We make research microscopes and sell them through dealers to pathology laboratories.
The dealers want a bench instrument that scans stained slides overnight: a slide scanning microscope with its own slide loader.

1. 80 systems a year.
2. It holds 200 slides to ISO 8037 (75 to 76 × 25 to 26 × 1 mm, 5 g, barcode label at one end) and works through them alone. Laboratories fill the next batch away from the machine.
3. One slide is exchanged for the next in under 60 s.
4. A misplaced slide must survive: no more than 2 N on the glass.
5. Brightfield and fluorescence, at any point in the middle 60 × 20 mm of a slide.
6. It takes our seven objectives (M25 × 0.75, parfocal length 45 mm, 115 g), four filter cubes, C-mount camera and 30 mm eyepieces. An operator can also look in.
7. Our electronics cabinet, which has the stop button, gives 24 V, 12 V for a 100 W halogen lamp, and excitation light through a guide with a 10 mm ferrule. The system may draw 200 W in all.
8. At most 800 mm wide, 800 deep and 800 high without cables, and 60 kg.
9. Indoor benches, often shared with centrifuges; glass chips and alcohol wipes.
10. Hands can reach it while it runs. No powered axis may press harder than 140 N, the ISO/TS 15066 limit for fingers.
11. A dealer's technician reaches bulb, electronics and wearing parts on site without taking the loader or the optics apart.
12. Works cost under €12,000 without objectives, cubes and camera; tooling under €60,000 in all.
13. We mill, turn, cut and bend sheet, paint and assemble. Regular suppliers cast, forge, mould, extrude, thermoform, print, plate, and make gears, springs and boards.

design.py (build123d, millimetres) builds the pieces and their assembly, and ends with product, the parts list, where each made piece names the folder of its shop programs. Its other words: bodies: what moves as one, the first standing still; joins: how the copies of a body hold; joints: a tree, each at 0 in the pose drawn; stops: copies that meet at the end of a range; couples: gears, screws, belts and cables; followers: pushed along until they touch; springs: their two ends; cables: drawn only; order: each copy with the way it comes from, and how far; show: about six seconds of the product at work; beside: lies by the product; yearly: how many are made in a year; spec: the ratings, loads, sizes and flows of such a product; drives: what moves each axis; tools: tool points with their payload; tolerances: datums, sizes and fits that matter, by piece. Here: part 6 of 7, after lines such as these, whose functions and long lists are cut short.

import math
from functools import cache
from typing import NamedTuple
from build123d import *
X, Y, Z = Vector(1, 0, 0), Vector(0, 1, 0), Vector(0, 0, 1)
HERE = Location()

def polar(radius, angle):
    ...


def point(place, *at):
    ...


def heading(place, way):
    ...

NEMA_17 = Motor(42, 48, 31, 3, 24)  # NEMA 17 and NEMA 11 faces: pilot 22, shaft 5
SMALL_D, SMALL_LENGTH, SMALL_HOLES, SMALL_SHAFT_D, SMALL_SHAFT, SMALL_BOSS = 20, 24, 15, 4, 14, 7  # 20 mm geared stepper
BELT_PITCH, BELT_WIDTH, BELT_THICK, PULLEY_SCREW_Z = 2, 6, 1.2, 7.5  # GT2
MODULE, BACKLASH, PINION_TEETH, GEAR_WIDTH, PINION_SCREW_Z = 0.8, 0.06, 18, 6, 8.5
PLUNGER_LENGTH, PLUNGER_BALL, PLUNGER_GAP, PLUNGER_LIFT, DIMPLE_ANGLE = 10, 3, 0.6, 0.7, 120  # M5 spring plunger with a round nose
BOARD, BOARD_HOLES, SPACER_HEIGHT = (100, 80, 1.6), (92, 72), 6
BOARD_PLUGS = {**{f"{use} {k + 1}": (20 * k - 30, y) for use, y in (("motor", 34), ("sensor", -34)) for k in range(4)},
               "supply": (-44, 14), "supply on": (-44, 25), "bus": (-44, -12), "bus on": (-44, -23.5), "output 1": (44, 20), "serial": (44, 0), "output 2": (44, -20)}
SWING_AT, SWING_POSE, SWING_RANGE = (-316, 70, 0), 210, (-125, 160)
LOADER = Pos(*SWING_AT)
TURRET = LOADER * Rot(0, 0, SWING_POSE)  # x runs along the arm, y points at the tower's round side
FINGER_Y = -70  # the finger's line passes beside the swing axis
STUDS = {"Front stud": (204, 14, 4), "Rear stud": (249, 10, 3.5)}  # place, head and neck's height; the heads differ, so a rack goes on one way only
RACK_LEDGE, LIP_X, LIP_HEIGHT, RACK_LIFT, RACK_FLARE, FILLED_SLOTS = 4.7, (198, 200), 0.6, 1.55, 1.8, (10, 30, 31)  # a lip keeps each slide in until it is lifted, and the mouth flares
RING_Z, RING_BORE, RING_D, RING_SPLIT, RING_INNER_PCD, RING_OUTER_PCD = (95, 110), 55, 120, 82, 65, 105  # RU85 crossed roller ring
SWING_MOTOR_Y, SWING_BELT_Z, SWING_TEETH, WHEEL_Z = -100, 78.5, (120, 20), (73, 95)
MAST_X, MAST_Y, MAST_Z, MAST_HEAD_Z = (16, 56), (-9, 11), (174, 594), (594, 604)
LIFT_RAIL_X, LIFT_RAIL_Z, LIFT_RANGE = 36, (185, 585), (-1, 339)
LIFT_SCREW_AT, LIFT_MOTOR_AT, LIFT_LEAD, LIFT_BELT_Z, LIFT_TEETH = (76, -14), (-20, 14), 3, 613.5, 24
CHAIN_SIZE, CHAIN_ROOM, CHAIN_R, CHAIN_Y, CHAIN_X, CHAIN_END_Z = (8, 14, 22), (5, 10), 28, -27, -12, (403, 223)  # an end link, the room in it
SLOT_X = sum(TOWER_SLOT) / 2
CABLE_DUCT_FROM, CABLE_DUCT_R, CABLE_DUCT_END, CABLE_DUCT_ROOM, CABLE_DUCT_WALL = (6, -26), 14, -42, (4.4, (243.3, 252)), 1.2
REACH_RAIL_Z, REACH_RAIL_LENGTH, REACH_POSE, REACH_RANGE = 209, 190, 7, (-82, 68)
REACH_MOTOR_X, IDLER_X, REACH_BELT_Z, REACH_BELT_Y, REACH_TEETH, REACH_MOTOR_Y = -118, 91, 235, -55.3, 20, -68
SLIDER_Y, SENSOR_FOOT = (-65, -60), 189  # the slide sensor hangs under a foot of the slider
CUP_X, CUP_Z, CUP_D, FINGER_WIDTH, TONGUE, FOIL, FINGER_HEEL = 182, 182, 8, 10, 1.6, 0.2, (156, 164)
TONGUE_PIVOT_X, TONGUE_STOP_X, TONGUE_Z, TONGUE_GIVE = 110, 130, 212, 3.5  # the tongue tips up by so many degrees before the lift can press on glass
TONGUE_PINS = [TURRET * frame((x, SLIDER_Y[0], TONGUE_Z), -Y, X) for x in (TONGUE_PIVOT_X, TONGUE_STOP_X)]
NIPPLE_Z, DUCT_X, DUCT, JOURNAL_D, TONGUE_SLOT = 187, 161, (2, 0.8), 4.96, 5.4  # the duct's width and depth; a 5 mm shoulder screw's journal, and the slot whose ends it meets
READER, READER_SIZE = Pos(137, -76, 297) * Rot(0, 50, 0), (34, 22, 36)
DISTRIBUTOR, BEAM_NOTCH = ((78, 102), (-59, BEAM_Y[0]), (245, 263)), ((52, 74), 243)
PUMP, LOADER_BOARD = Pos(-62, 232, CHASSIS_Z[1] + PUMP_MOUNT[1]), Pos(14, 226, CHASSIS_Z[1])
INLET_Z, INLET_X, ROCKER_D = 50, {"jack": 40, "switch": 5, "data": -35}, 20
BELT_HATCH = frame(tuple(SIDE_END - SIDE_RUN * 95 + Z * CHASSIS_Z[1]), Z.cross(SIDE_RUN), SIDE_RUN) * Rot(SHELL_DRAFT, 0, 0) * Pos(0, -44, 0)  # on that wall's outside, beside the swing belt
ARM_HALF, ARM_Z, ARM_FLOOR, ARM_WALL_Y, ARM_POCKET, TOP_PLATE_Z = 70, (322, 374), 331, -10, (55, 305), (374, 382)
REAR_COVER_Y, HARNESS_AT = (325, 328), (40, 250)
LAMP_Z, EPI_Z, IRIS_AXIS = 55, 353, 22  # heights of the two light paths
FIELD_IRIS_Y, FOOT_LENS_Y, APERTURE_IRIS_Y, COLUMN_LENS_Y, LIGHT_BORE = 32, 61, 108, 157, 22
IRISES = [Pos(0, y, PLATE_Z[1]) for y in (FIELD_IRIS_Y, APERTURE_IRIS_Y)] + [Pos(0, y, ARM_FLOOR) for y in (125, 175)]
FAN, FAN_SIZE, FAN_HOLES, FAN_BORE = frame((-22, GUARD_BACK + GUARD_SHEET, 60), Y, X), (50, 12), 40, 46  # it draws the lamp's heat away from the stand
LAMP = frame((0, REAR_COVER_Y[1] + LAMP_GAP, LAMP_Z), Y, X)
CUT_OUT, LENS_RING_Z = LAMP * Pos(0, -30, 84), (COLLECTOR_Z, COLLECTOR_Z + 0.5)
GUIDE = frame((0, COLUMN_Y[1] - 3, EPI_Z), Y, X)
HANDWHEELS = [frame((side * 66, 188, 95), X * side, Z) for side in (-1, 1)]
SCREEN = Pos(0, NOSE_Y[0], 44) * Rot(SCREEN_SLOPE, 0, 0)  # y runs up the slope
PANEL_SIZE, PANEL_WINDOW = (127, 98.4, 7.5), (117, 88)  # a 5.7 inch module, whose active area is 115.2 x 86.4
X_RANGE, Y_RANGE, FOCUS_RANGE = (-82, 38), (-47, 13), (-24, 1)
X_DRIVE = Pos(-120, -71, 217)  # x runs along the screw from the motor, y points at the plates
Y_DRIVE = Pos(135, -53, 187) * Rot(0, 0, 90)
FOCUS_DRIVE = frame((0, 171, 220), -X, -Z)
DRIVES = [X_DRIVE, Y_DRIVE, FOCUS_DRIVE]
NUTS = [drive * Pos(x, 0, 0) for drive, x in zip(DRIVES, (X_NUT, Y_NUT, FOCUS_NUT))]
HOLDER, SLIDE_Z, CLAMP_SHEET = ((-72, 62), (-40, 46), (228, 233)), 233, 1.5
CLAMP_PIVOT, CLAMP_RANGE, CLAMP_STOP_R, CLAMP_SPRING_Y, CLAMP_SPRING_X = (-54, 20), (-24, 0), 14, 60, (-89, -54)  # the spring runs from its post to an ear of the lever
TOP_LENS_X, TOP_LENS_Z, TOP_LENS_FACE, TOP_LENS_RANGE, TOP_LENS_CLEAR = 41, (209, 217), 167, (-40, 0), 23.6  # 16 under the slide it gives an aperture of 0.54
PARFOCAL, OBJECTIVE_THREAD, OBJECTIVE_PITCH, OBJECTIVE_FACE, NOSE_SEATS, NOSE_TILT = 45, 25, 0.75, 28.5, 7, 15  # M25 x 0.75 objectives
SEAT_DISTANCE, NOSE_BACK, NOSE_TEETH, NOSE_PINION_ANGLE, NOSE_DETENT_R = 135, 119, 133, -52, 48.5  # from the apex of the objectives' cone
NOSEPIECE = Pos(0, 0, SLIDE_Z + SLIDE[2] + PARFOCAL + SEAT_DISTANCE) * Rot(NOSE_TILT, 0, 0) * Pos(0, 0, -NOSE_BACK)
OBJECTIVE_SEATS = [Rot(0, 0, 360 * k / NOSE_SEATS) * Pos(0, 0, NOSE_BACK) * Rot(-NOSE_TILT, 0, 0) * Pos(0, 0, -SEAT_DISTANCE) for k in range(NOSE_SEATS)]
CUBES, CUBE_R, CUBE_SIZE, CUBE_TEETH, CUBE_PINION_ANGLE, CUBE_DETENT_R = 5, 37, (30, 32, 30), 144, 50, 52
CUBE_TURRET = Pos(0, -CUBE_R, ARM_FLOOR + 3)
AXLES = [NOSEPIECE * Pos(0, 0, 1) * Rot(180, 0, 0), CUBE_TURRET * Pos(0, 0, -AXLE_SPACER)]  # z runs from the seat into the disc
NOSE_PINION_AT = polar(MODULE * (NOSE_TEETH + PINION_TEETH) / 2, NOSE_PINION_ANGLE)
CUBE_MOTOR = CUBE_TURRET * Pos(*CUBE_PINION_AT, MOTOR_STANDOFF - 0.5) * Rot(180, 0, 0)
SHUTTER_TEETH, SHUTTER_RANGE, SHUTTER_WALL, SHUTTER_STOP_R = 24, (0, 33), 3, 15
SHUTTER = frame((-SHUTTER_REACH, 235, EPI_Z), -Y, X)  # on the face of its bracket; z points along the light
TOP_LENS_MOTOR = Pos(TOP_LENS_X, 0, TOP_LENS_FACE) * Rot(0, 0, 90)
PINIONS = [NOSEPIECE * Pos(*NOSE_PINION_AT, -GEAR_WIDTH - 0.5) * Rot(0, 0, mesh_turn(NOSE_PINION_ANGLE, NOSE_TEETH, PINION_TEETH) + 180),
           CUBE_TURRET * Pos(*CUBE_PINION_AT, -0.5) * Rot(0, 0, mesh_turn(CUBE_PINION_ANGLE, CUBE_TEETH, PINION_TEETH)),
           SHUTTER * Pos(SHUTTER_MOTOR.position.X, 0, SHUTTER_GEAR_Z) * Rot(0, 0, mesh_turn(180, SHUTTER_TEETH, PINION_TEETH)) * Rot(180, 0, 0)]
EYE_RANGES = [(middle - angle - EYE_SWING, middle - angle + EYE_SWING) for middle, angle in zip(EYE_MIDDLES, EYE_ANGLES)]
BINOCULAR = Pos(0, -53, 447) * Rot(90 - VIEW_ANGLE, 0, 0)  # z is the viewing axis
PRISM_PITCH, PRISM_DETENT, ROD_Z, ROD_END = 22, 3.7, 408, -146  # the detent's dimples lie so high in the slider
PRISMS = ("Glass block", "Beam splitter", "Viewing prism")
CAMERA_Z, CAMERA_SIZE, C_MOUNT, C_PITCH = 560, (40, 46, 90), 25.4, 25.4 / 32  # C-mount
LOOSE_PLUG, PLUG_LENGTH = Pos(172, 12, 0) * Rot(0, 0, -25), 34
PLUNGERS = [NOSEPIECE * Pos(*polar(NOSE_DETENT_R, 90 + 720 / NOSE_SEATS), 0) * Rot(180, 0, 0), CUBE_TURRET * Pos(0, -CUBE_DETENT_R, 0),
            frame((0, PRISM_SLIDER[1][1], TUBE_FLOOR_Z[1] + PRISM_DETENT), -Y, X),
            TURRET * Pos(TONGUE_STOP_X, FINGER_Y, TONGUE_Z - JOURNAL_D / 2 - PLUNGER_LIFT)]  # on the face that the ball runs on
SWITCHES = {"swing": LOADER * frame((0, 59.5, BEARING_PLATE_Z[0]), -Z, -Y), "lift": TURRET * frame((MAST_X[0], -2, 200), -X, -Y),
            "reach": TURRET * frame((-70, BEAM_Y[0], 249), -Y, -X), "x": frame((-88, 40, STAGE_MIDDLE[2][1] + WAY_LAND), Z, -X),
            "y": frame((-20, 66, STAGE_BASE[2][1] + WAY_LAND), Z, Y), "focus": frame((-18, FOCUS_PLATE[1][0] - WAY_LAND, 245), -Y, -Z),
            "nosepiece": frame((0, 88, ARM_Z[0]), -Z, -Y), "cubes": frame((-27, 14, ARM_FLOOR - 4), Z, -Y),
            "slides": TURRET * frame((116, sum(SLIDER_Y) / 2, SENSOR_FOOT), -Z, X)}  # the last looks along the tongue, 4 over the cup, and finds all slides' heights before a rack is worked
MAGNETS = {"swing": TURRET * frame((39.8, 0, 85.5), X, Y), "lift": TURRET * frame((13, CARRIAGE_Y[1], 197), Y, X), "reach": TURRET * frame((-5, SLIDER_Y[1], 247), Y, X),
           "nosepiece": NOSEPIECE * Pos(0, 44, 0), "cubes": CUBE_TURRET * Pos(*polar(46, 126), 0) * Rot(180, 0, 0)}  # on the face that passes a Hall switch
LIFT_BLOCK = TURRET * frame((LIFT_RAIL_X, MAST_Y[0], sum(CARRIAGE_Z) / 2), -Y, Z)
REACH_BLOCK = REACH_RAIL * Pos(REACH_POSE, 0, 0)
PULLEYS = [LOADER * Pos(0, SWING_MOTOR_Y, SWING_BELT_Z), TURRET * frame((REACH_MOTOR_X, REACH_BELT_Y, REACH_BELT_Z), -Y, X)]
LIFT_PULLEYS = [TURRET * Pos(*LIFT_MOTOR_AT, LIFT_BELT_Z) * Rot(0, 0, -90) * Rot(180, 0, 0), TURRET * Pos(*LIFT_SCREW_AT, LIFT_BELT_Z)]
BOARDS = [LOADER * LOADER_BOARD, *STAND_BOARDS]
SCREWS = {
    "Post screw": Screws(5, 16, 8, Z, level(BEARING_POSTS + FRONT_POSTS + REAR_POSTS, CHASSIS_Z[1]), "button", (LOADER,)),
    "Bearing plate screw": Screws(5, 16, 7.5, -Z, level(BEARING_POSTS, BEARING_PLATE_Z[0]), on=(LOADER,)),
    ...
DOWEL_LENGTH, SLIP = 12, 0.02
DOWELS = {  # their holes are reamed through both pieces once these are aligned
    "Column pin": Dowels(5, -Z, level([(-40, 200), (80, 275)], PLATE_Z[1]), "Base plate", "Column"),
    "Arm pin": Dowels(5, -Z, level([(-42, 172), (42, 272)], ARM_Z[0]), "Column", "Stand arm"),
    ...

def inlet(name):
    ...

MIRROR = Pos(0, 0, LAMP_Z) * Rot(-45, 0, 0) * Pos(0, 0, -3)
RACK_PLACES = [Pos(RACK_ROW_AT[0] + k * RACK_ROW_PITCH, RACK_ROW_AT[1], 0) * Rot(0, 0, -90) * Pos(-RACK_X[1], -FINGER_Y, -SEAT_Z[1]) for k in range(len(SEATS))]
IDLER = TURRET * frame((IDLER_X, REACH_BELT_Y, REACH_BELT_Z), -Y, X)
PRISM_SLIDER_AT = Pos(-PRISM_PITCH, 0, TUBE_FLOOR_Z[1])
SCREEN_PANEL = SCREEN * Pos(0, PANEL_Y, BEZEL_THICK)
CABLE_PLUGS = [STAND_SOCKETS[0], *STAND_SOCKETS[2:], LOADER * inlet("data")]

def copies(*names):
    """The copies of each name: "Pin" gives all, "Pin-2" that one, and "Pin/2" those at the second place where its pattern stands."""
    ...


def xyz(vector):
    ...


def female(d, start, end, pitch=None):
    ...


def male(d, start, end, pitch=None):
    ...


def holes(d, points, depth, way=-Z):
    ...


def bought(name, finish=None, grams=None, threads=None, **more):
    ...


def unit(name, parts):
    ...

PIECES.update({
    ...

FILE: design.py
    **unit("eyepiece 10x, field 25, 30 mm barrel", {"Eyepiece": ("black plastic", 110), "Eye lens": ("black glass", 4)}),
    "Objective": bought("objective M25 x 0.75, parfocal 45", "chrome", 115, [male(OBJECTIVE_THREAD, (0, 0, 0), (0, 0, 4.5), OBJECTIVE_PITCH)]),
    "Filter cube": bought("filter cube with exciter, dichroic mirror and emitter", "black paint", 45, holes(3, SCREWS["Cube screw"].at, 5, Z)),
    "Camera": bought("CCD camera, C-mount, 12 V 5 W", "black paint", 250, [female(C_MOUNT, (0, 0, 0), (0, 0, 6), C_PITCH)]),
    "Camera data plug": bought("Camera Link plug MDR 26", "light grey plastic", 25),
    **unit("round plug, 12 poles, push-pull", {"Camera power plug": ("steel", 10), "Plug boot": ("black plastic", 3)}),
    "Joystick plug": bought("D-sub plug, 9 poles, with metal hood", "steel", 30),
    **{name: bought("microscope slide 75 x 26 x 1", "clear", 5, material="glass", prop=True) for name in ("Slide", "Stored slide")},
})


COUPLINGS = ("Coupling-1", "Coupling-2", "Focus coupling-1")


def drive_rotor(k, rotor, screw):
    return copies(rotor, screw, COUPLINGS[k - 1], f"Motor coupling screw-{k}", f"Spindle coupling screw-{k}", f"Bearing lock nut-{k}", f"Screw bearing inner/{k}")


def drive_frame(k):
    return copies(f"Drive block-{k}", f"Screw bearing outer/{k}", f"Motor adapter-{k}", f"Stage motor-{k}", f"Drive motor screw/{k}", f"Adapter screw-{k}", f"Drive block screw/{k}",
                  f"Motor can-{k}", f"Can screw-{k}", f"Can grommet-{k}")


BODIES = {
    "frame": ["Base plate-1"],
    "turret": copies("Swing bearing inner", "Swing pulley", "Swing wheel screw", "Spindle", "Turntable", "Spindle screw", "Collar", "Collar screw", "Collar plug", "Mast", "Mast screw", "Lift rail",
                     "Lift rail screw", "Lift buffer", "Lift bearing outer-1", "Lift bearing outer-2", "Mast head", "Mast head screw", "Lift motor", "Lift motor screw", "Lift belt", "Hall switch-2",
                     "Home magnet-1", "Mast pin", "Cable clip", "Cable clip screw", "Chain post", "Chain post screw", "Chain end-1", "Chain screw/1",
                     "Switch screw-2", "Tower cover", "Tower foot insert", "Tower foot screw", "Tower head screw", "Tower cap", "Tower cap insert", "Tower cap screw"),
    "swing rotor": copies("Swing motor rotor", "Motor pulley-1", "Pulley screw-1"),
    "lift rotor": copies("Lift motor rotor", "Lift pulley-1", "Pulley screw-3"),
    "lift screw": copies("Lift screw", "Lift bearing inner-1", "Lift bearing inner-2", "Lift lock nut", "Lift clutch-1", "Pulley screw-4"),
    "arm": copies("Lift block", "Lift nut", "Lift nut screw", "Lift carriage", "Carriage screw", "Beam", "Beam screw", "Reach rail", "Reach rail screw", "Reach stop pin", "Reach motor mount",
                  "Reach motor", "Reach motor screw", "Idler stud", "Idler nut", "Reach belt", "Distributor", "Distributor screw", "Hall switch-3", "Switch screw-3", "Home magnet-2",
                  "Chain end-2", "Chain screw/2", "Cable duct", "Cable duct screw"),
    "reach rotor": copies("Reach motor rotor", "Motor pulley-2", "Pulley screw-2"),
    "idler": copies("Idler pulley"),
    "slider": copies("Reach block", "Slider", "Slider screw", "Belt clamp", "Belt clamp screw", "Tongue screw", "Slide sensor", "Switch screw-9", "Barcode reader", "Reader window",
                     "Reader screw", "Vacuum valve", "Valve screw", "Home magnet-3"),
    "finger": copies("Pick-up tongue", "Tongue foil", "Suction cup", "Hose nipple", "Detent plunger-4"),
    "focus": copies("Focus runner", "Focus runner screw", "Focus carriage", "Focus nut", "Nut arm", "Nut screw/3", "Nut arm screw", "Stage bracket", "Bracket screw", "Bracket pin", "Condenser", "Condenser lens",
                    "Condenser screw", "Top lens motor", "Small motor screw/4", "Stage base", "Stage screw", "Junction box", "Junction box screw", "Terminal block", "Grommet", "Y way", "Y way screw", "Y drive housing",
                    "Y housing screw", "Home switch-2", "Switch screw-5", "Focus gib screw") + drive_frame(2),
    "focus rotor": drive_rotor(3, "Focus motor output", "Focus screw"),
    "top lens": copies("Top lens motor output", "Top lens arm", "Top lens", "Top lens screw", "Top lens stop pin"),
    "stage y": copies("Y runner", "Y runner screw", "Stage middle", "Y ball nut", "Nut bracket-2", "Nut screw/2", "Nut bracket screw/2", "X way", "X way screw", "X drive housing", "X housing screw",
                      "Home switch-1", "Switch screw-4", "Y gib screw") + drive_frame(1),
    "y rotor": drive_rotor(2, "Stage motor rotor-2", "Y ball screw"),
    "stage x": copies("X runner", "X runner screw", "X gib screw", "Stage top", "X ball nut", "Nut bracket-1", "Nut screw/1", "Nut bracket screw/1", "Holder", "Holder screw", "Angle plate", "Angle plate screw",
                      "Levelling screw", "Clamp pivot", "Clamp stop pin", "Clamp spring post", "Clamp spring", "Slide"),
    "x rotor": drive_rotor(1, "Stage motor rotor-1", "X ball screw"),
    "clamp": copies("Clamp lever", "Spring loop"),
    "nosepiece": copies("Nosepiece disc", "Objective", "Disc bearing outer/1", "Preload ring-1", "Home magnet-4"),
    "nosepiece pinion": copies("Turret motor output-1", "Pinion-1", "Pinion screw-1"),
    "cubes": copies("Cube disc", "Filter cube", "Cube screw", "Disc bearing outer/2", "Preload ring-2", "Home magnet-5"),
    "cube pinion": copies("Turret motor output-2", "Pinion-2", "Pinion screw-2"),
    "shutter": copies("Shutter gear", "Shutter blade", "Shutter spring pin"),
    "shutter pinion": copies("Shutter motor rotor", "Pinion-3", "Pinion screw-3"),
    "prism": copies("Prism slider", *PRISMS, "Prism rod", "Rod knob"),
    **{f"{side} eye": copies(f"{side.title()} eye arm", f"Eye prism-{k}", f"Eye arm cover-{k}", f"Eyepiece sleeve-{k}", f"Eyepiece-{k}", f"Eye lens-{k}", *more)
       for k, side, *more in ((1, "left", "Compensator"), (2, "right"))},
    **{f"handwheel {k}": copies(f"Encoder shaft-{k}", f"Handwheel-{k}", f"Handwheel screw-{k}") for k in (1, 2)},
    **{f"diaphragm {k}": [f"Diaphragm ring-{k}"] for k in (1, 2, 3, 4)},
    **{f"detent {k}": [f"Detent ball-{k}"] for k in (1, 2, 3, 4)},
}


def joint(name, kind, on, moves, place, axis=Z, span=None, **more):
    return {"name": name, "type": kind, "on": on, "moves": moves, "at": xyz(place.position), "axis": xyz(heading(place, axis)), **({"range": list(span)} if span else {}), **more}


# The controller swings the loader only with the arm drawn in, takes the stage past X -54 only at its loading height and Y and no further than the hand-over, lowers the stage before
# the nosepiece turns, has the top lens out, or the stage over its working height, only while the slide is over the condenser (Y within 13 of its middle), and keeps the shutter
# shut at the cube turret's clear place.
RETRACTED = {"reach": REACH_RANGE[0] + 3}
JOINTS = [
    joint("swing", "hinge", "frame", "turret", TURRET * Pos(0, 0, RING_Z[0]), Z, SWING_RANGE, after=RETRACTED),
    joint("swing motor", "hinge", "frame", "swing rotor", PULLEYS[0]),
    joint("lift", "slide", "turret", "arm", LIFT_BLOCK, X, LIFT_RANGE),
    joint("lift screw", "hinge", "turret", "lift screw", LIFT_PULLEYS[1]),
    joint("lift motor", "hinge", "turret", "lift rotor", LIFT_PULLEYS[0], -Z),
    joint("reach", "slide", "arm", "slider", REACH_BLOCK, X, REACH_RANGE),
    joint("reach motor", "hinge", "arm", "reach rotor", PULLEYS[1]),
    joint("reach idler", "hinge", "arm", "idler", IDLER),
    joint("tongue", "hinge", "slider", "finger", TONGUE_PINS[0], Z, (0, TONGUE_GIVE)),
    joint("focus", "slide", "frame", "focus", NUTS[2], -X, FOCUS_RANGE),
    joint("focus screw", "hinge", "frame", "focus rotor", FOCUS_DRIVE, -X),
    joint("stage y", "slide", "focus", "stage y", NUTS[1], X, Y_RANGE),
    joint("y screw", "hinge", "focus", "y rotor", Y_DRIVE, X),
    joint("stage x", "slide", "stage y", "stage x", NUTS[0], X, X_RANGE),
    joint("x screw", "hinge", "stage y", "x rotor", X_DRIVE, X),
    joint("clamp", "hinge", "stage x", "clamp", Pos(*CLAMP_PIVOT, SLIDE_Z), Z, CLAMP_RANGE),
    joint("top lens", "hinge", "focus", "top lens", TOP_LENS_MOTOR, Z, TOP_LENS_RANGE),
    joint("nosepiece", "hinge", "frame", "nosepiece", NOSEPIECE),
    joint("nosepiece motor", "hinge", "frame", "nosepiece pinion", PINIONS[0]),
    joint("cube turret", "hinge", "frame", "cubes", CUBE_TURRET),
    joint("cube motor", "hinge", "frame", "cube pinion", PINIONS[1]),
    joint("shutter", "hinge", "frame", "shutter", SHUTTER, Z, SHUTTER_RANGE),
    joint("shutter motor", "hinge", "frame", "shutter pinion", PINIONS[2], -Z),
    joint("prism", "slide", "frame", "prism", PRISM_SLIDER_AT, X, (0, 2 * PRISM_PITCH), holds_by=["Detent ball-3", "Prism slider-1"]),
    *[joint(f"{side} eye", "hinge", "frame", f"{side} eye", BINOCULAR, Z, EYE_RANGES[k - 1], holds_by=[f"Friction ring-{k}", on]) for k, side, on in ((1, "left", "Eye arm cover-1"), (2, "right", "Right eye arm-1"))],
    *[joint(f"handwheel {k + 1}", "hinge", "frame", f"handwheel {k + 1}", place) for k, place in enumerate(HANDWHEELS)],
    *[joint(f"diaphragm {k + 1}", "hinge", "frame", f"diaphragm {k + 1}", place * Pos(0, 0, IRIS_AXIS), Y, (0, 90)) for k, place in enumerate(IRISES)],
    *[joint(f"detent {k + 1}", "slide", "frame", f"detent {k + 1}", place, Z, (-PLUNGER_LIFT - 0.2, 0)) for k, place in enumerate(PLUNGERS[:3])],
    joint("detent 4", "slide", "finger", "detent 4", PLUNGERS[3], Z, (-PLUNGER_LIFT - PLUNGER_GAP, 0)),
]


def stops(name, span, low, high):
    return [{"joint": name, "at": at, "between": copies(*pair)} for at, pair in zip(span, (low, high))]


STOPS = [
    *stops("lift", LIFT_RANGE, ("Lift carriage", "Lift buffer-1"), ("Lift carriage", "Lift buffer-2")),
    *stops("reach", REACH_RANGE, ("Reach block", "Reach stop pin-1"), ("Reach block", "Reach stop pin-2")),
    *stops("tongue", (0, TONGUE_GIVE), *[("Pick-up tongue", "Tongue screw-2")] * 2),
    *stops("focus", FOCUS_RANGE, *[("Nut arm", "Focus plate")] * 2),
    *stops("stage y", Y_RANGE, ("Nut bracket-2", "Drive block-2"), ("Nut bracket-2", "Y drive housing")),
    *stops("stage x", X_RANGE, ("Nut bracket-1", "Drive block-1"), ("Nut bracket-1", "X drive housing")),
    *stops("clamp", CLAMP_RANGE, ("Clamp lever", "Clamp stop pin"), ("Clamp lever", "Slide")),
    {"joint": "top lens", "at": TOP_LENS_RANGE[1], "between": copies("Top lens stop pin", "Condenser")},
    *stops("shutter", SHUTTER_RANGE, ("Shutter blade", "Shutter stop pin-1"), ("Shutter blade", "Shutter stop pin-2")),
    *stops("prism", (0, 2 * PRISM_PITCH), ("Prism slider", "Prism stop pin-1"), ("Prism slider", "Prism stop pin-2")),
    *stops("left eye", EYE_RANGES[0], *[("Eye arm cover-1", "Hinge tube")] * 2),
    *stops("right eye", EYE_RANGES[1], *[("Eye arm cover-2", "Hinge tube")] * 2),
]
COUPLES = [
    {"follows": "swing motor", "drive": "swing", "between": ["Motor pulley-1", "Swing pulley-1"], "belt": "Swing belt-1"},
    {"follows": "lift screw", "drive": "lift", "ratio": -360 / LIFT_LEAD, "between": ["Lift screw-1", "Lift nut-1"], "unit": True},
    {"follows": "lift motor", "drive": "lift screw", "between": ["Lift pulley-1", "Lift clutch-1"], "belt": "Lift belt-1"},
    {"follows": "reach motor", "drive": "reach", "ratio": 360 / (REACH_TEETH * BELT_PITCH), "between": ["Motor pulley-2", "Belt clamp-1"], "belt": "Reach belt-1"},
    {"follows": "reach idler", "drive": "reach motor", "between": ["Idler pulley-1", "Motor pulley-2"], "belt": "Reach belt-1"},
    {"follows": "focus screw", "drive": "focus", "ratio": -360, "between": ["Focus screw-1", "Focus nut-1"], "unit": True},
    {"follows": "y screw", "drive": "stage y", "ratio": -360, "between": ["Y ball screw-1", "Y ball nut-1"], "unit": True},
    {"follows": "x screw", "drive": "stage x", "ratio": -360, "between": ["X ball screw-1", "X ball nut-1"], "unit": True},
    {"follows": "nosepiece motor", "drive": "nosepiece", "ratio": -NOSE_TEETH / PINION_TEETH, "between": ["Pinion-1", "Nosepiece disc-1"]},
    {"follows": "cube motor", "drive": "cube turret", "ratio": -CUBE_TEETH / PINION_TEETH, "between": ["Pinion-2", "Cube disc-1"]},
    {"follows": "shutter motor", "drive": "shutter", "ratio": -SHUTTER_TEETH / PINION_TEETH, "between": ["Pinion-3", "Shutter gear-1"]},
]

MOTOR_DRIVES = [{"joint": name, "by": copies(*by), "rated": rated, "peak": peak, "speed": speed} for name, by, rated, peak, speed in [
    ("swing", ("Swing motor", "Swing motor rotor"), 1.8, 2.5, 60), ("lift", ("Lift motor", "Lift motor rotor"), 70, 88, 60), ("reach", ("Reach motor", "Reach motor rotor"), 7, 10, 150),
    ("focus", ("Focus motor", "Focus motor output"), 100, 140, 5), ("stage y", ("Stage motor-2", "Stage motor rotor-2"), 80, 102, 20), ("stage x", ("Stage motor-1", "Stage motor rotor-1"), 80, 102, 20),
    ("nosepiece", ("Turret motor-1", "Turret motor output-1"), 0.35, 0.5, 60), ("cube turret", ("Turret motor-2", "Turret motor output-2"), 0.25, 0.5, 72),
    ("top lens", ("Top lens motor", "Top lens motor output"), 0.05, 0.08, 90), ("shutter", ("Shutter motor", "Shutter motor rotor"), 0.016, 0.022, 360),
    *[(f"diaphragm {k}", (f"Diaphragm-{k}", f"Diaphragm ring-{k}"), 0.02, 0.03, 180) for k in (1, 2, 3, 4)]]]


def joined(how, *pairs):
    """Each copy of the first name to the second, or to its copy of the same number."""
    return [[a, b, how] for first, second in pairs for k, a in enumerate(copies(first)) for b in [copies(second)[k * len(copies(second)) // len(copies(first))]]]


JOINS = [
    *joined("press", ("Nose insert", "Nose"), ("Bezel insert", "Bezel"), ("Tube cover insert", "Tube cover"), ("Tower foot insert", "Collar"), ("Tower cap insert", "Tower cap")),
    *joined("press", *[(name, pins.tight) for name, pins in DOWELS.items()], ("Reach stop pin", "Beam"), ("Prism stop pin", "Tube floor"), ("Lens ring", "Lamp house"),
            ("Clamp stop pin", "Holder"), ("Shutter stop pin", "Shutter bracket"), ("Shutter spring pin", "Shutter blade"), ("Top lens stop pin", "Top lens arm")),
    # Bearing rings bear only a light press, so each gets retaining compound too, and its load goes into a shoulder
    *joined("press", ("Lift bearing outer-1", "Turntable"), ("Lift bearing outer-2", "Mast head"), ("Disc bearing outer/1", "Nosepiece disc"),
            ("Disc bearing outer/2", "Cube disc"), ("Screw bearing outer", "Drive block")),
    *joined("press", ("Collar plug", "Collar"), ("Camera data plug", "Camera"), ("Camera power plug", "Camera"),
            *zip(copies("Cable plug"), ("Stand socket-1", "Stand socket-3", "Stand socket-4", "Bus socket"))),
    *joined("snap", ("Can grommet", "Motor can"), ("Grommet", "Junction box"), ("Lamp grommet", "Lamp cap"), ("Power switch", "Base shell")),
    # Glass and the cup are bonded with silicone, which gives; the rack's back with solvent cement, and metal with epoxy.
    *joined("glue", ("Microscope foot", "Sub-plate"), ("Loader foot", "Chassis"), ("Mirror", "Mirror mount"), ("Field ring", "Foot"), ("Field lens", "Field ring"), ("Touchscreen", "Bezel"),
            ("Screen frame", "Bezel"), ("Aperture lens", "Lens holder-1"), ("Illuminator lens", "Lens holder-2"), ("Foot lens", "Lens holder-3"), ("Column lens", "Column"),
            ("Top lens", "Top lens arm"), ("Guide lens", "Light guide socket"), ("Tube lens", "Dovetail ring"),
            *[(name, "Prism slider") for name in PRISMS], ("Eye prism-1", "Left eye arm"), ("Eye prism-2", "Right eye arm"), ("Eyepiece sleeve-1", "Left eye arm"), ("Eyepiece sleeve-2", "Right eye arm"),
            ("Eye arm cover-1", "Left eye arm"), ("Eye arm cover-2", "Right eye arm"), ("Compensator", "Left eye arm"), ("Relay lens", "Camera adapter"), ("Rod bush", "Tube cover"), ("Seat magnet", "Rack seat"), ("Rack magnet", "Rack"),
            *[(f"Home magnet-{k + 1}", on) for k, on in enumerate(("Swing pulley", "Lift carriage", "Slider", "Nosepiece disc", "Cube disc"))],
            ("Terminal block", "Junction box"), ("Tongue foil", "Pick-up tongue"), ("Suction cup", "Tongue foil"), ("Hose nipple", "Pick-up tongue"), ("Rack back", "Rack"), ("Fascia block", "Fascia"), ("Belt cover strip", "Base shell")),
    *joined("solder", ("Shutter blade", "Shutter gear")), *joined("weld", ("Spring loop", "Clamp lever")),  # by laser
    *joined("rests", ("Slide", "Holder"), ("Stored slide", "Rack"), ("Eyepiece", "Eyepiece sleeve")),
]


def put(way, *names, on=HERE, travel=60):
    return {"put": [name for name in names if name[0] == "@"] or copies(*names), "from": xyz(heading(on, way)), "travel": travel}


def drive_in(*names):
    """A step for the screws of each joint, at each place where its pattern stands, or at the one named."""
    steps = []
    for name in names:
        piece, _, place = name.partition("/")
        s = SCREWS[piece]
        steps += [put(-s.way, f"{piece}/{k + 1}", on=at, travel=s.length + 8) for k, at in enumerate(s.on) if not place or k + 1 == int(place)]
    return steps


def melt_in(name):
    s = SCREWS[name]
    return put(-s.way, name.replace("screw", "insert"), on=s.on[0], travel=10)


def group(name, *steps):
    return {"group": name, "steps": [{"put": copies(steps[0]) if isinstance(steps[0], str) else copies(*steps[0])}, *steps[1:]]}


def screw_drive(k, screw, nut, carrier, motor, rotor):
    at = DRIVES[k - 1]
    return [group(f"motor {k}", (motor, rotor), put(X, COUPLINGS[k - 1], on=at), *drive_in(f"Motor coupling screw/{k}"), put(X, f"Motor adapter-{k}", on=at), *drive_in(f"Drive motor screw/{k}")),
            group(f"screw {k}", (screw, nut), put(-X, carrier, on=at, travel=200), *drive_in(f"Nut screw/{k}")),
            group(f"drive {k}", f"Drive block-{k}", *[put(way, f"Screw bearing outer-{n}", f"Screw bearing inner-{n}", on=at) for way, n in ((-X, 2 * k - 1), (X, 2 * k))],
                  put(X, f"@screw {k}", on=at), put(-X, f"Bearing lock nut-{k}", on=at), put(-X, f"@motor {k}", on=at), *drive_in(f"Adapter screw/{k}", f"Spindle coupling screw/{k}"),
                  *([put(-X, f"Motor can-{k}", on=at, travel=80), *drive_in(f"Can screw/{k}"), put(-Z, f"Can grommet-{k}", on=at, travel=10)] if k < 3 else []))]


def ways(axis, way):
    return [*[put(way, f"{axis} way-{k}", f"{axis} runner-{k}") for k in (1, 2)], *drive_in(f"{axis} way screw")]


def switch(k, name):
    return [put(Z, name, on=list(SWITCHES.values())[k - 1], travel=20), *drive_in(f"Switch screw/{k}")]


def magnet(k):
    return put(Z, f"Home magnet-{k}", on=list(MAGNETS.values())[k - 1], travel=10)


def disc(k, name, *more):
    at = AXLES[k - 1]
    way = Z if k == 1 else -Z
    first, last = [put(way, f"Disc bearing outer-{n}", f"Disc bearing inner-{n}", on=at) for n in (2 * k - 1, 2 * k)[::1 if k == 1 else -1]]
    return group(f"disc {k}", name, magnet(k + 3), first, put(way, f"Preload ring-{k}", f"Axle spacer-{k + 2}", on=at), last, *more)


def pin(name):
    pins = DOWELS[name]
    return put(-pins.way, name, on=pins.on, travel=DOWEL_LENGTH)


def fill_rack(k, at):
    """The slides go in over the lips."""
    each = len(FILLED_SLOTS)
    slides = {"put": [f"Stored slide-{each * (k - 1) + n + 1}" for n in range(each)], "path": [[0, 0, RACK_LIFT], xyz(heading(at, -90 * X))]}
    return [group(f"rack {k}", f"Rack-{k}", put(X, f"Rack back-{k}", on=at), put(-Z, f"Rack magnet-{k}"), slides), put(Z, f"@rack {k}")]


def board(k):
    return [put(Z, f"Board spacer/{k}", on=BOARDS[k - 1]), put(Z, f"Motor board-{k}", on=BOARDS[k - 1]), *drive_in(f"Board screw/{k}")]


def wind(belt):
    return {"put": copies(belt), "in_place": "wound"}


ORDER = [
    *screw_drive(1, "X ball screw", "X ball nut", "Nut bracket-1", "Stage motor-1", "Stage motor rotor-1"),
    *screw_drive(2, "Y ball screw", "Y ball nut", "Nut bracket-2", "Stage motor-2", "Stage motor rotor-2"),
    *screw_drive(3, "Focus screw", "Focus nut", "Nut arm", "Focus motor", "Focus motor output"),
    group("lens arm", "Top lens arm", put(Z, "Top lens stop pin"), put(Z, "Top lens")),
    group("middle", "Stage middle", *drive_in("Y gib screw")), group("top", "Stage top", *drive_in("X gib screw")),
    group("carriage", "Stage bracket", pin("Bracket pin"), put(Y, "Focus carriage"), *drive_in("Bracket screw", "Focus gib screw"), put(Z, "Condenser", "Condenser lens"),
          *[{**step, "travel": 60} for step in drive_in("Condenser screw")],
          put(-Z, "Top lens motor", "Top lens motor output"), *drive_in("Small motor screw/4"), put(Z, "@lens arm"), *drive_in("Top lens screw")),
    group("focus unit", "Focus plate", *ways("Focus", -Y), *switch(6, "Home switch-3"), put(-Y, "@carriage"), *drive_in("Focus runner screw"), put(Y, "@drive 3"),
          *drive_in("Drive block screw/3", "Nut arm screw")),
    group("junction", "Junction box", put(Z, "Terminal block"), put(Y, "Grommet-1", "Grommet-2"), put(X, "Grommet-3")),
    group("stage base", "Stage base", put(-Z, "@junction"), *drive_in("Junction box screw")),
    group("lever", "Clamp lever", put(Z, "Spring loop")),
    group("slide holder", "Holder", *drive_in("Levelling screw"), put(Z, "Clamp stop pin"), put(Z, "Angle plate"), *drive_in("Angle plate screw"), put(Z, "@lever"), put(Z, "Clamp pivot")),
    group("screen", "Bezel", melt_in("Bezel screw"), put(Z, "Touchscreen", on=SCREEN), put(Z, "Screen frame", on=SCREEN), put(-Z, "Nose", on=SCREEN), melt_in("Nose screw"), *drive_in("Bezel screw")),
    group("lamp", "Lamp cap", put(-Y, "Halogen lamp"), put(Y, "Lamp grommet"), put(Y, "Thermal cut-out")),
    group("guard", "Lamp guard", put(Y, "Fan"), *drive_in("Fan screw")),
    group("back", "Rear cover", put(Y, "Stand socket"), put(-Y, "Stand socket nut"), put(Y, "Lamp spacer"), put(Y, "Lamp house"), *drive_in("Lamp house screw"), put(Y, "Collector lens", travel=90),
          put(Y, "Lens ring", travel=90), put(Y, "@lamp"), *drive_in("Lamp cap screw"), put(Y, "@guard", travel=120), *drive_in("Lamp guard screw"), *board(2), *board(3), *board(4)),
    disc(1, "Nosepiece disc"), disc(2, "Cube disc", put(Z, "Filter cube"), *drive_in("Cube screw")),
    group("nosepiece unit", "Nosepiece carrier", pin("Carrier pin"), put(Z, "Turret motor-1", "Turret motor output-1", on=NOSEPIECE), *drive_in("Small motor screw/1"), put(-Z, "Pinion-1", on=NOSEPIECE), *drive_in("Pinion screw/1"),
          put(-Z, "Axle spacer-1", on=NOSEPIECE), put(-Z, "@disc 1", on=NOSEPIECE), put(-Z, "Axle-1", on=NOSEPIECE), *drive_in("Axle screw/1"), put(Z, "Detent plunger-1", "Detent ball-1", on=NOSEPIECE),
          *[put(-Z, f"Objective-{k + 1}", on=NOSEPIECE * seat) for k, seat in enumerate(OBJECTIVE_SEATS)]),
    group("cube motor", "Cube motor mount", put(Z, "Turret motor-2", "Turret motor output-2"), *drive_in("Small motor screw/2"), put(-Z, "Pinion-2"), *drive_in("Pinion screw/2")),
    group("blade", "Shutter blade", put(-Y, "Shutter spring pin"), put(-Y, "Shutter gear")),
    group("shutter unit", "Shutter bracket", put(Y, "Shutter motor", "Shutter motor rotor"), *drive_in("Small motor screw/3"), put(-Y, "Pinion-3"), *drive_in("Pinion screw/3"), put(-Y, "Shutter stop pin"),
          put(-Y, "@blade"), put(-Y, "Shutter pivot"), put(-Y, "Shutter spring post"), put(-Y, "Shutter spring")),
    group("guide", "Light guide socket", put(-Y, "Guide lens")),
    *[group(f"lens {k}", f"Lens holder-{k}", put(-Y, name)) for k, name in ((1, "Aperture lens"), (2, "Illuminator lens"), (3, "Foot lens"))],
    group("column", "Column", put(-Y, "Column lens")),
    group("illuminator", "Stand arm", *switch(7, "Hall switch-4"), *switch(8, "Hall switch-5"), put(-Z, "@nosepiece unit"), *drive_in("Carrier screw"), put(Z, "Axle spacer-2"), put(Z, "@disc 2"),
          put(Z, "Axle-2"), *drive_in("Axle screw/2"), put(-Z, "Detent plunger-2", "Detent ball-2", travel=14), put(Z, "@cube motor"), *drive_in("Cube motor mount screw"),
          *[put(Z, f"Diaphragm-{k}", f"Diaphragm ring-{k}") for k in (3, 4)], *drive_in("Iris screw/3", "Iris screw/4"), put(Z, "@shutter unit"), *drive_in("Shutter bracket screw"),
          put(Z, "@lens 1"), put(Z, "@lens 2"), *drive_in("Lens holder screw/1", "Lens holder screw/2"), put(Y, "@guide"), *drive_in("Guide screw")),
    group("prisms", "Prism slider", put(Z, *PRISMS)),
    group("floor", "Dovetail ring", put(-Z, "Tube lens"), put(Z, "Tube floor"), *drive_in("Dovetail screw")),
    group("cover", "Tube cover", melt_in("Tube cover screw")),
    *[group(f"eye {k}", f"{side} eye arm", put(-Z, f"Eye prism-{k}", on=BINOCULAR), put(-Z, f"Eye arm cover-{k}", on=BINOCULAR), *[put(Z, name, on=BINOCULAR) for name in (*more, f"Eyepiece sleeve-{k}")])
      for k, side, *more in ((1, "Left", "Compensator"), (2, "Right"))],
    group("hinge", "Hinge tube", *[put(way, name, on=BINOCULAR, travel=130) for way, name in ((Z, "@eye 2"), (Z, "Friction ring-2"), (Z, "Hinge cap"), (-Z, "@eye 1"), (-Z, "Friction ring-1"))],
          *drive_in("Hinge cap screw")),
    group("adapter", "Camera adapter", put(-Z, "Relay lens")),
    group("tube", "Prism block", put(-Z, "@prisms"), put(Y, "Detent plunger-3", "Detent ball-3"), put(-Z, "@floor"), put(-Z, "Prism stop pin"),
          *drive_in("Tube floor screw"), put(Z, "@cover", travel=90), *drive_in("Tube cover screw"),
          put(Z, "@hinge", on=BINOCULAR), put(X, "Hinge clamp screw", travel=80), put(-X, "Rod bush"), put(-X, "Prism rod"), put(-X, "Rod knob"), put(Z, "Photo port"), *drive_in("Port screw")),
    group("microscope", "Base plate", put(-Z, "Rest"), *drive_in("Rest screw"), put(Z, "Mirror mount"), *drive_in("Mirror screw"), put(Z, "Mirror", on=MIRROR),
          *[put(Z, f"Diaphragm-{k}", f"Diaphragm ring-{k}") for k in (1, 2)], *drive_in("Iris screw/1", "Iris screw/2"), put(Z, "@lens 3"), *drive_in("Lens holder screw/3"),
          put(Z, "Foot"), *drive_in("Foot screw"), put(Z, "Field ring"), put(Z, "Field lens"),
          put(Z, "@screen", travel=120), *drive_in("Nose screw"), pin("Column pin"), put(Z, "@column", travel=120), *drive_in("Column screw"), pin("Focus plate pin"), pin("Arm pin"), put(Z, "Opener post"), *drive_in("Opener post screw"), put(-Z, "Rubber mount"),
          put(-Z, "Sub-plate"), *drive_in("Mount screw"), put(-Z, "Microscope foot"),
          *[step for k, at in zip((1, 2), HANDWHEELS) for step in (put(Z, f"Handwheel encoder-{k}", f"Encoder shaft-{k}", on=at, travel=25), *drive_in(f"Encoder screw/{k}"), put(Z, f"Handwheel-{k}", on=at, travel=20))],
          *drive_in("Handwheel screw"), {"put": ["@focus unit"], "path": [[0, -60, 0], [0, 0, 220]]}, *drive_in("Focus plate screw"),
          put(Z, "@stage base"), *drive_in("Stage screw"), *ways("Y", Z), *switch(5, "Home switch-2"), put(Z, "@middle"),
          *drive_in("Y runner screw"), *ways("X", Z), *switch(4, "Home switch-1"), put(Z, "@top"), *drive_in("X runner screw"),
          put(X, "@drive 2"), *drive_in("Drive block screw/2", "Nut bracket screw/2"), put(X, "Y drive housing"), *drive_in("Y housing screw"),
          put(-Y, "@drive 1"), *drive_in("Drive block screw/1", "Nut bracket screw/1"), put(-Y, "X drive housing"), *drive_in("X housing screw"),
          put(Z, "@slide holder"), *drive_in("Holder screw"), put(Z, "Clamp spring post"), put(Z, "Clamp spring"), put(Z, "Slide"), put(Z, "Opener block"), *drive_in("Opener screw"),
          put(Z, "@illuminator"), *drive_in("Arm screw"),
          put(Y, "@back"), *drive_in("Rear cover screw"),  # every lead of arm, column and foot is plugged into the boards while this cover still stands open behind the column
          put(Z, "Top plate"), *drive_in("Top plate screw"), put(-Y, "Turret hood", travel=130), *drive_in("Hood screw"), put(Z, "Tube seat"), *drive_in("Tube seat screw"), put(Z, "@tube"),
          *drive_in("Tube clamp screw"), *[put(Z, f"Eyepiece-{k}", f"Eye lens-{k}", on=BINOCULAR) for k in (1, 2)], put(Z, "@adapter"), *drive_in("Port clamp screw"), put(Z, "Camera"),
          put(Z, "Camera data plug"), put(Z, "Camera power plug", "Plug boot"), put(Y, "Light guide ferrule"), *drive_in("Guide clamp screw")),

    group("swing motor", ("Swing motor", "Swing motor rotor"), put(-Z, "Motor pulley-1"), *drive_in("Pulley screw/1")),
    group("wheel", "Swing pulley", magnet(1)),
    group("swing drive", "Bearing plate", put(Z, "Swing bearing outer", "Swing bearing inner"), *drive_in("Ring screw"), put(-Z, "@wheel"), *drive_in("Swing wheel screw"),
          put(Z, "@swing motor"), *drive_in("Swing motor screw"), wind("Swing belt"), *switch(1, "Hall switch-1")),
    group("shell", "Base shell", put(Z, "Supply socket", "Bus socket", "Power switch", on=inlet("jack")), put(-Z, "Supply socket nut", "Bus socket nut", on=inlet("jack")),
          put(-Z, "Belt cover strip", on=BELT_HATCH), put(Z, "Belt cover", on=BELT_HATCH), *drive_in("Belt cover screw")),
    group("table", "Turntable", pin("Mast pin"), put(Z, "Mast"), *drive_in("Mast screw"), put(Z, "Lift bearing outer-1", "Lift bearing inner-1"), put(Z, "Lift buffer-1"), *switch(2, "Hall switch-2"),
          put(-X, "Cable clip", on=TURRET), *drive_in("Cable clip screw"), put(Z, "Chain post"), *drive_in("Chain post screw"), put(X, "Chain end-1", on=TURRET, travel=20), *drive_in("Chain screw/1")),
    group("fascia", "Fascia", put(Y, "Fascia block")),
    group("ring", "Collar", melt_in("Tower foot screw"), put(Z, "Collar plug")),
    group("lift", ("Lift screw", "Lift nut"), put(-Z, "Lift carriage", travel=90), *drive_in("Lift nut screw"), magnet(2), put(Z, "Cable duct"), *drive_in("Cable duct screw"),
          put(-X, "Chain end-2", on=TURRET), *drive_in("Chain screw/2")),
    group("lift motor", ("Lift motor", "Lift motor rotor"), put(Z, "Lift pulley-1"), *drive_in("Pulley screw/3")),
    group("head", "Mast head", put(-Z, "Lift buffer-2"), put(-Z, "@lift motor"), *drive_in("Lift motor screw")),
    group("reach motor", ("Reach motor", "Reach motor rotor"), put(Y, "Motor pulley-2", on=TURRET), *drive_in("Pulley screw/2"), put(Y, "Reach motor mount", on=TURRET)),
    group("beam", "Beam", put(-Y, "Reach stop pin", "Hall switch-3", on=TURRET), *drive_in("Switch screw/3"), put(-Y, "Reach rail", "Reach block", on=TURRET), *drive_in("Reach rail screw"),
          put(-Y, "@reach motor", on=TURRET), *drive_in("Reach motor screw"), put(Y, "Idler nut", on=TURRET), put(-Y, "Idler stud", "Idler pulley", on=TURRET),
          put(-Y, "Distributor", on=TURRET), *drive_in("Distributor screw")),
    group("tongue", "Pick-up tongue", put(-Z, "Tongue foil"), put(-Z, "Suction cup"), put(-X, "Hose nipple", on=TURRET)),
    group("hand", "Slider", magnet(3), put(Y, "Belt clamp", on=TURRET), *drive_in("Belt clamp screw"), put(-Y, "@tongue", on=TURRET), put(-Y, "Tongue screw", on=TURRET),
          put(-Z, "Detent plunger-4", "Detent ball-4", travel=15), *switch(9, "Slide sensor"), put(-Y, "Barcode reader", "Reader window", on=TURRET), *drive_in("Reader screw"), put(-Y, "Vacuum valve", on=TURRET), *drive_in("Valve screw")),
    group("cap", "Tower cap", melt_in("Tower cap screw")),
    {"put": ["Chassis-1"]}, put(Z, "Bearing post", "Deck post"), *drive_in("Post screw"), put(Z, "Tie bar"), *drive_in("Tie screw"), put(Z, "Pump mount"), put(Z, "Vacuum pump"), *drive_in("Pump screw"), *board(1),
    put(Z, "@swing drive"), *drive_in("Bearing plate screw"), put(Z, "@shell", travel=170), put(-Z, "Loader foot"),
    put(Z, "Deck"), *drive_in("Deck screw"), put(Z, "Rack seat"), put(Z, *STUDS, "Seat magnet"), *drive_in("Seat screw", "Seat nose screw"), put(-Y, "@fascia", travel=100), *drive_in("Fascia screw"),
    put(Z, "Spindle"), put(Z, "@table"), *drive_in("Spindle screw"), put(-Y, "Lift rail", "Lift block", on=TURRET), put(-Y, *copies("Lift rail screw")[1:], on=TURRET),
    {**put(-Y, "Lift rail screw-1", on=TURRET), "aside": {"Lift block-1": [0, 0, 30]}}, put(Z, "@ring", travel=440), *drive_in("Collar screw"),
    put(Z, "@lift", travel=440), *drive_in("Carriage screw"), put(Z, "@head", travel=80), *drive_in("Mast head screw"), put(Z, "Lift bearing outer-2", "Lift bearing inner-2"), put(Z, "Lift lock nut"),
    put(Z, "Lift clutch-1"), *drive_in("Pulley screw/4"), wind("Lift belt"), put(-Y, "@beam", on=TURRET), *drive_in("Beam screw"), wind("Reach belt"), put(-Y, "@hand", on=TURRET), *drive_in("Slider screw"),
    put(Z, "Service cover"), *drive_in("Service cover screw"),  # once the tower's cables and hose have come down the spindle and are plugged into board and pump
    put(Z, "Tower cover", travel=480), *drive_in("Tower foot screw", "Tower head screw"), put(Z, "@cap"), *drive_in("Tower cap screw"),
    put(X, "@microscope", travel=120), {"put": copies("Plate screw"), "path": [[0, 0, 32], [0, -250, 0]]}, put(Z, "Joystick plug"),
    *[put(Z, f"Cable plug-{k + 1}", on=at) for k, at in enumerate(CABLE_PLUGS)],
    *[step for k, at in enumerate(RACK_PLACES) for step in fill_rack(k + 1, at)],
]


def leg(body, *points, on=HERE):
    return body, [point(on, *p) for p in points]


def cable(d, *legs, finish="black rubber"):
    """Straight runs on each body, joined by bends of three and a half diameters' radius; between two bodies it hangs free."""
    through = []
    for body, points in legs:
        runs = [(b - a).normalized() for a, b in zip(points, points[1:])]
        marks = [(points[0], runs[0])]
        for corner, before, after in zip(points[1:], runs, runs[1:]):
            lead = 3.5 * d * math.tan(math.radians(before.get_angle(after)) / 2)
            marks += [(corner - before * lead, before), (corner + after * lead, after)] if lead > 0.5 else []
        through += [[body, xyz(at), xyz(way)] for at, way in marks + [(points[-1], runs[-1])]]
    return {"d": d, "finish": finish, "through": through}


def plug(board, name, rise, on=HERE):
    """The last run of a cable, down into a plug of a motor board."""
    return [tuple(point(on.inverse() * BOARDS[board - 1], *BOARD_PLUGS[name], SPACER_HEIGHT + BOARD[2] + z)) for z in (rise, 1)]


def on_loader(name, rise=30):
    return plug(1, name, rise, LOADER)


def through_spindle(name, lane, top, *points):
    """From the loader's board up the hollow spindle, where the cables wind round each other, and on into the tower."""
    x, y = polar(7, 90 * lane)
    start = on_loader(name)[::-1] if isinstance(name, str) else name
    low = (*polar(7, 90 * lane + SWING_POSE - 160), 50)
    return [leg("frame", *start, low, (*low[:2], 72), on=LOADER), leg("turret", (x, y, 158), (x, y, top), *points, on=TURRET)]


def chain_legs(side):
    """The two legs of the loop in which the chain hangs; between them it rolls as the arm rises, and its shape is kept"""
    y, bend = CHAIN_Y + side, CHAIN_END_Z[1] - CHAIN_SIZE[2] / 2
    return [(CHAIN_X - 2 * CHAIN_R, y, CHAIN_END_Z[0] - CHAIN_SIZE[2] / 2), (CHAIN_X - 2 * CHAIN_R, y, bend)], [(CHAIN_X, y, bend)]


def riser(side, z, out):
    """Down through the chain, and on the arm along the duct and out of the slot."""
    fixed, moving = chain_legs(side)
    x, y = CABLE_DUCT_FROM
    return [(*fixed[0][:2], 445), fixed[1]], [*moving, (*moving[0][:2], z), (x, y, z), (SLOT_X, y, z), (SLOT_X, out, z)]


def chain(side):
    fixed, moving = chain_legs(side)
    return cable(CHAIN_SIZE[0], leg("turret", *fixed, on=TURRET), leg("arm", *moving, (*moving[0][:2], moving[0][2] + 0.5), on=TURRET), finish="black plastic")


MOTOR_LEAD, SENSOR_LEAD, HOSE, TRUNK = 3.5, 2.5, 3, 5
CLEAR_HOSE, GREY = "light grey plastic", "#9a9a92 plastic"
ARM_CABLE, ARM_HOSE = riser(-2.5, 245.5, -54.5), riser(2.5, 249.3, -49)
ARM_RUN = ARM_FLOOR + 3


def down_the_column(lane, board, name, *points):
    """Along the arm's floor and through the harness hole to a board."""
    x, y, _ = Vector(HARNESS_AT) + Vector(polar(6.5, 360 * lane / 7))
    return leg("frame", *points, (x, y, points[-1][2]), (x, y, 285), *plug(board, name, 30))


# Supply rails; the electronics box, with its mains inlet, stop button and lamp regulator, is a cabinet of its own
#   24 V 4 A, box -> Supply socket -> Power switch -> board 1 (loader); 24 V 4 A, box -> Stand socket 2 -> boards 2, 3 and 4. The box's stop button cuts both.
#   5 V 0.5 A, from each board's own regulator: its controller, bus transceiver and the handwheel encoders. 12 V 0.5 A, computer -> camera.
#   12 V 8.3 A, box -> thermal cut-out -> halogen lamp; 12 V 0.13 A, box -> fan.
#   Bus: box -> Stand socket 2 -> boards 3, 4 and 2 -> Stand socket 1 -> link cable -> Bus socket -> board 1. Supply and bus each have an inlet and an outlet on every board.
# Each board has four stepper drivers of 1.4 A, four sensor plugs of two inputs, two switched 24 V outputs and a serial port. The drivers' currents are set over their own serial line;
#   they take 400 pulses a turn when running (X, Y and lift 8 kHz, focus 10 kHz, from the controller's timers) and fill in the microsteps themselves.
#   Board 1: swing (1.2 A), lift and reach (0.7 A) motors, their Hall switches, vacuum switch and slide sensor (plug 4), pump (0.2 A), valve (0.05 A), barcode reader; the arm's share
#      one cable to the distributor. The lift runs at 1 A; its clutch slips at about 88 N upward, and at 40 N downward with the arm's weight, where the beam nears the collar.
#      With the arm out it runs at 0.3 A, about 40 N, which the reach block bears.
#   Board 2: X, Y and focus motors (0.7 A; the couplings of X and Y slip at 102 N, that of focus at 141 N lifting and 34 N lowering), their inductive switches, top lens motor (0.25 A); X by Stand socket 3, Y and the top lens by the junction box and Stand socket 4.
#   Board 3: four diaphragms (0.2 A) and their home switches (two to each of sensor plugs 3 and 4, by a pair in the motor's cable), two handwheel encoders, touchscreen.
#   Board 4: nosepiece, cube and shutter motors (0.4 A), two Hall switches.
CABLES = [
    cable(4, leg("frame", (INLET_X["jack"], 297, INLET_Z), (INLET_X["jack"], 270, INLET_Z), (INLET_X["switch"] + 2, 270, INLET_Z), (INLET_X["switch"] + 2, 293, INLET_Z), on=LOADER)),
    cable(4, leg("frame", (INLET_X["switch"] - 2, 293, INLET_Z), (INLET_X["switch"] - 2, 250, INLET_Z), *on_loader("supply", 38), on=LOADER)),
    cable(4, leg("frame", (INLET_X["data"], 296, INLET_Z), (INLET_X["data"], 278, INLET_Z), (INLET_X["data"], 250, 80), *on_loader("bus", 60), on=LOADER)),
    cable(MOTOR_LEAD, leg("frame", (6, SWING_MOTOR_Y, 148.5), (45, SWING_MOTOR_Y, 148.5), (100, -70, 120), (100, 60, 70), (25, 135, 70), *on_loader("motor 1", 50), on=LOADER)),
    cable(SENSOR_LEAD, leg("frame", (0, 65.5, 82), (0, 100, 82), *on_loader("sensor 1", 62), on=LOADER)),
    cable(SENSOR_LEAD, leg("frame", (-62, 257, 38), (-62, 278, 38), (0, 273, 40), (58, 273, 44), *on_loader("output 1", 25), on=LOADER)),
    *[cable(2, leg("frame", *on_loader(name, 18)[::-1], on_loader("motor 3", 16)[0], on=LOADER)) for name in ("sensor 3", "sensor 4", "output 2", "serial")],
    cable(MOTOR_LEAD, *through_spindle("motor 2", 1, 420, (*LIFT_MOTOR_AT, 490), (*LIFT_MOTOR_AT, MAST_HEAD_Z[0] - NEMA_17.length - 4))),
    cable(SENSOR_LEAD, *through_spindle("sensor 2", 0, 226, (13, 26, 226), (13, 26, 200), (13, 4, 200))),
    cable(4, *through_spindle("motor 3", 3, 445, *ARM_CABLE[0]), leg("arm", *ARM_CABLE[1], (SLOT_X, -54.5, 288), (93, -52.5, 288), (93, -52.5, DISTRIBUTOR[2][1]), on=TURRET)),
    cable(HOSE, *through_spindle([tuple(point(PUMP, 7, -12, 48)), (-55, 220, 90), (-12, 150, 85), (-15, 95, 50)], 2, 445, *ARM_HOSE[0]), leg("arm", *ARM_HOSE[1], (SLOT_X, -49, 350), on=TURRET),
          leg("slider", (84, -74, 330), (84, -74, 288), on=TURRET), finish=CLEAR_HOSE),
    chain(-3), chain(3),
    cable(HOSE, leg("slider", (84, -74, 254), (84, -74, 198), (112, FINGER_Y, 189), on=TURRET), leg("finger", (140, FINGER_Y, NIPPLE_Z), (FINGER_HEEL[0] - 4, FINGER_Y, NIPPLE_Z), on=TURRET), finish=CLEAR_HOSE),
    cable(MOTOR_LEAD, leg("arm", (78, -57, 259), (-90, -57, 259), (REACH_MOTOR_X, -90, 262), (REACH_MOTOR_X, -122, 262), (REACH_MOTOR_X, -122, REACH_BELT_Z), (REACH_MOTOR_X, -104, REACH_BELT_Z), on=TURRET)),
    cable(SENSOR_LEAD, leg("arm", (78, -57.5, 254), (-20, -57, 254), (-45, -53, 249), (-64, -53, 249), on=TURRET)),
    cable(SENSOR_LEAD, leg("arm", (81, -57, DISTRIBUTOR[2][1]), (81, -57, 345), on=TURRET), leg("slider", (79, -78, 330), (79, -78, 288), on=TURRET)),
    cable(MOTOR_LEAD, leg("arm", (98, -57, DISTRIBUTOR[2][1]), (98, -57, 345), on=TURRET), leg("slider", (110, -76, 350), (110, -76, 329), tuple(point(READER, -READER_SIZE[0] / 2, 0, 0)), on=TURRET)),
    cable(SENSOR_LEAD, leg("arm", (87, -57, DISTRIBUTOR[2][1]), (87, -57, 345), on=TURRET), leg("slider", (97, -67, 330), (97, -67, 204), (97, -62.5, SENSOR_FOOT - 3), (110, -62.5, SENSOR_FOOT - 3), on=TURRET)),

    cable(6, leg("frame", (-78, 362, 62), (-78, 400, 62), (-130, 400, 190), (-200, 420, 120), (-290, 470, 50), (-351, 460, INLET_Z + 4), tuple(point(CABLE_PLUGS[3], 0, 0, PLUG_LENGTH)))),
    *[cable(4, leg("frame", (x, 314, z), (x, 280, z), *plug(board, name, 37)))
      for x, z, board, name in ((79.5, 62, 3, "supply"), (76, 62, 3, "bus"), (-78, 62, 2, "bus on"), (-78, 215, 2, "motor 1"), (78, 215, 2, "motor 2"))],
    *[cable(MOTOR_LEAD, leg("frame", *plug(a, f"{name} on", rise)[::-1], *plug(b, name, rise))) for name, rise, a, b in (("supply", 24, 3, 2), ("supply", 28, 2, 4), ("bus", 44, 3, 4), ("bus", 48, 4, 2))],
    cable(MOTOR_LEAD, leg("frame", (6, 171, 301), (24, 171, 301), (48, 200, 290), (30, 250, 200), *plug(2, "motor 3", 50))),
    cable(SENSOR_LEAD, leg("frame", (-18, 135.5, 251), (-18, 135.5, 268), (-18, 148, 268), (-30, 170, 268), (-30, 240, 200), *plug(2, "sensor 3", 40))),
    *[cable(SENSOR_LEAD, leg("frame", (48 * side, 188, 95), (25 * side, 188, 95), (30, 250, 100 + 5 * side), *plug(3, name, 30))) for side, name in ((-1, "sensor 1"), (1, "sensor 2"))],
    *[cable(MOTOR_LEAD, leg("frame", (20, y, 68), (38, y, 68), (38, 138, z), (38, 240, z), *plug(3, name, 50))) for y, z, name in ((FIELD_IRIS_Y + 13, 63.5, "motor 1"), (APERTURE_IRIS_Y + 10, 59.8, "motor 2"))],
    cable(MOTOR_LEAD, leg("frame", tuple(point(SCREEN_PANEL, 0, 0, -PANEL_SIZE[2])), tuple(point(SCREEN_PANEL, 0, 0, -25)), (38, -68, 58), (38, -30, 56), (38, 230, 56), (45, 255, 120), *plug(3, "serial", 45))),
    cable(MOTOR_LEAD, down_the_column(3, 3, "motor 3", (20, 138, 366), (34, 138, 366), (34, 215, 345))),
    cable(MOTOR_LEAD, down_the_column(4, 3, "motor 4", (20, 188, 366), (38, 188, 366), (38, 220, 350))),
    cable(MOTOR_LEAD, down_the_column(2, 4, "motor 3", (-40.8, 262, EPI_Z), (-40.8, 280, EPI_Z), (-15, 280, 337), (20, 275, 337))),
    cable(MOTOR_LEAD, down_the_column(0, 4, "motor 2", (CUBE_MOTOR.position.X, CUBE_MOTOR.position.Y + SMALL_D / 2, 366), (43, 50, 366), (49, 110, 348), (49, 215, 345))),
    cable(SENSOR_LEAD, down_the_column(5, 4, "sensor 2", (-27, 20, ARM_FLOOR - 1), (-27, 27, ARM_FLOOR - 1), (-27, 40, ARM_RUN), (-42, 60, ARM_RUN), (-42, 211, ARM_RUN), (15, 211, ARM_RUN))),
    cable(MOTOR_LEAD, down_the_column(6, 4, "motor 1", *[tuple(point(NOSEPIECE, x, NOSE_PINION_AT[1], 24)) for x in (NOSE_PINION_AT[0] + SMALL_D / 2, 67)], (67, 20, 312), (47, 80, 308), (47, 105, 308),
                                      (47, 105, 339), (47, 200, 339))),
    cable(SENSOR_LEAD, down_the_column(1, 4, "sensor 1", (0, 94, 319), (0, 124, 319), (25, 124, 314), (42, 105, 314), (42, 105, ARM_RUN + 2), (42, 200, ARM_RUN + 2))),
    cable(4, leg("frame", tuple(point(LAMP, 9, 0, 66)), tuple(point(LAMP, 17, 0, 74)), (17, 431.5, LAMP_Z), (48, 431.5, 18), (48, 341, 18), (100, 341, 18), (112, 400, 2), (80, 500, 2), (45, 530, 2)),
          finish="black silicone"),  # it lies slack on the bench, so the cap comes out with the bulb
    cable(2, leg("frame", (19, 428, LAMP_Z + 1), tuple(point(CUT_OUT, 4, 0, 15.5)), tuple(point(CUT_OUT, 4, 0, 8))), finish="black silicone"),  # the live core goes to the cut-out, and from there to the lamp
    cable(2, leg("frame", *[tuple(point(CUT_OUT, -4, 0, z)) for z in (8, 15.5)], *[tuple(point(LAMP, x, y, z)) for x, y, z in ((13.9, 0, 94), (13.9, 0, 76), (11, 11, 72), (0, 9, 66))]), finish="black silicone"),
    cable(SENSOR_LEAD, leg("frame", tuple(point(FAN, FAN_SIZE[0] / 2, -12, 8)), tuple(point(FAN, 45, -12, 8)), (50, 452, 1.3), (60, 490, 1.3), (38, 530, 1.3))),  # a loose lead of its own, which follows the guard
    cable(3, leg("frame", (-105.5, 330, 230), (-105.5, 348, 228), (-118, 345, 200), (-129, 332, 126), (-150, 335, 55), (-163, 375, 1.5), (-155, 500, 1.5)), finish="#c9c23c plastic"),  # the stand's earth lead
    cable(7, leg("frame", tuple(point(GUIDE, 0, 0, 40)), (0, 410, EPI_Z), (20, 470, 150), (30, 480, 3.5), (30, 530, 3.5))),  # the light guide, on its way to the box
    *[cable(2, leg("frame", *plug(board, name, 18)[::-1], plug(board, trunk, 16)[0])) for board, name, trunk in (
        (2, "sensor 1", "motor 1"), (2, "sensor 2", "motor 2"), (2, "motor 4", "motor 2"), (3, "sensor 3", "motor 1"), (3, "sensor 3", "motor 2"), (3, "sensor 4", "motor 3"), (3, "sensor 4", "motor 4"))],

    cable(4, leg("stage y", (-137, -71, 197), (-137, -71, 170), (-137, -48, 162)),
          leg("frame", (-141, 60, 120), (-141, 300, 120), (-132, 335, 205), (-151, 335, 252), (-122, 350, 280), (-92, 400, 255), (-80, 400, 215), (-80, 362, 215))),
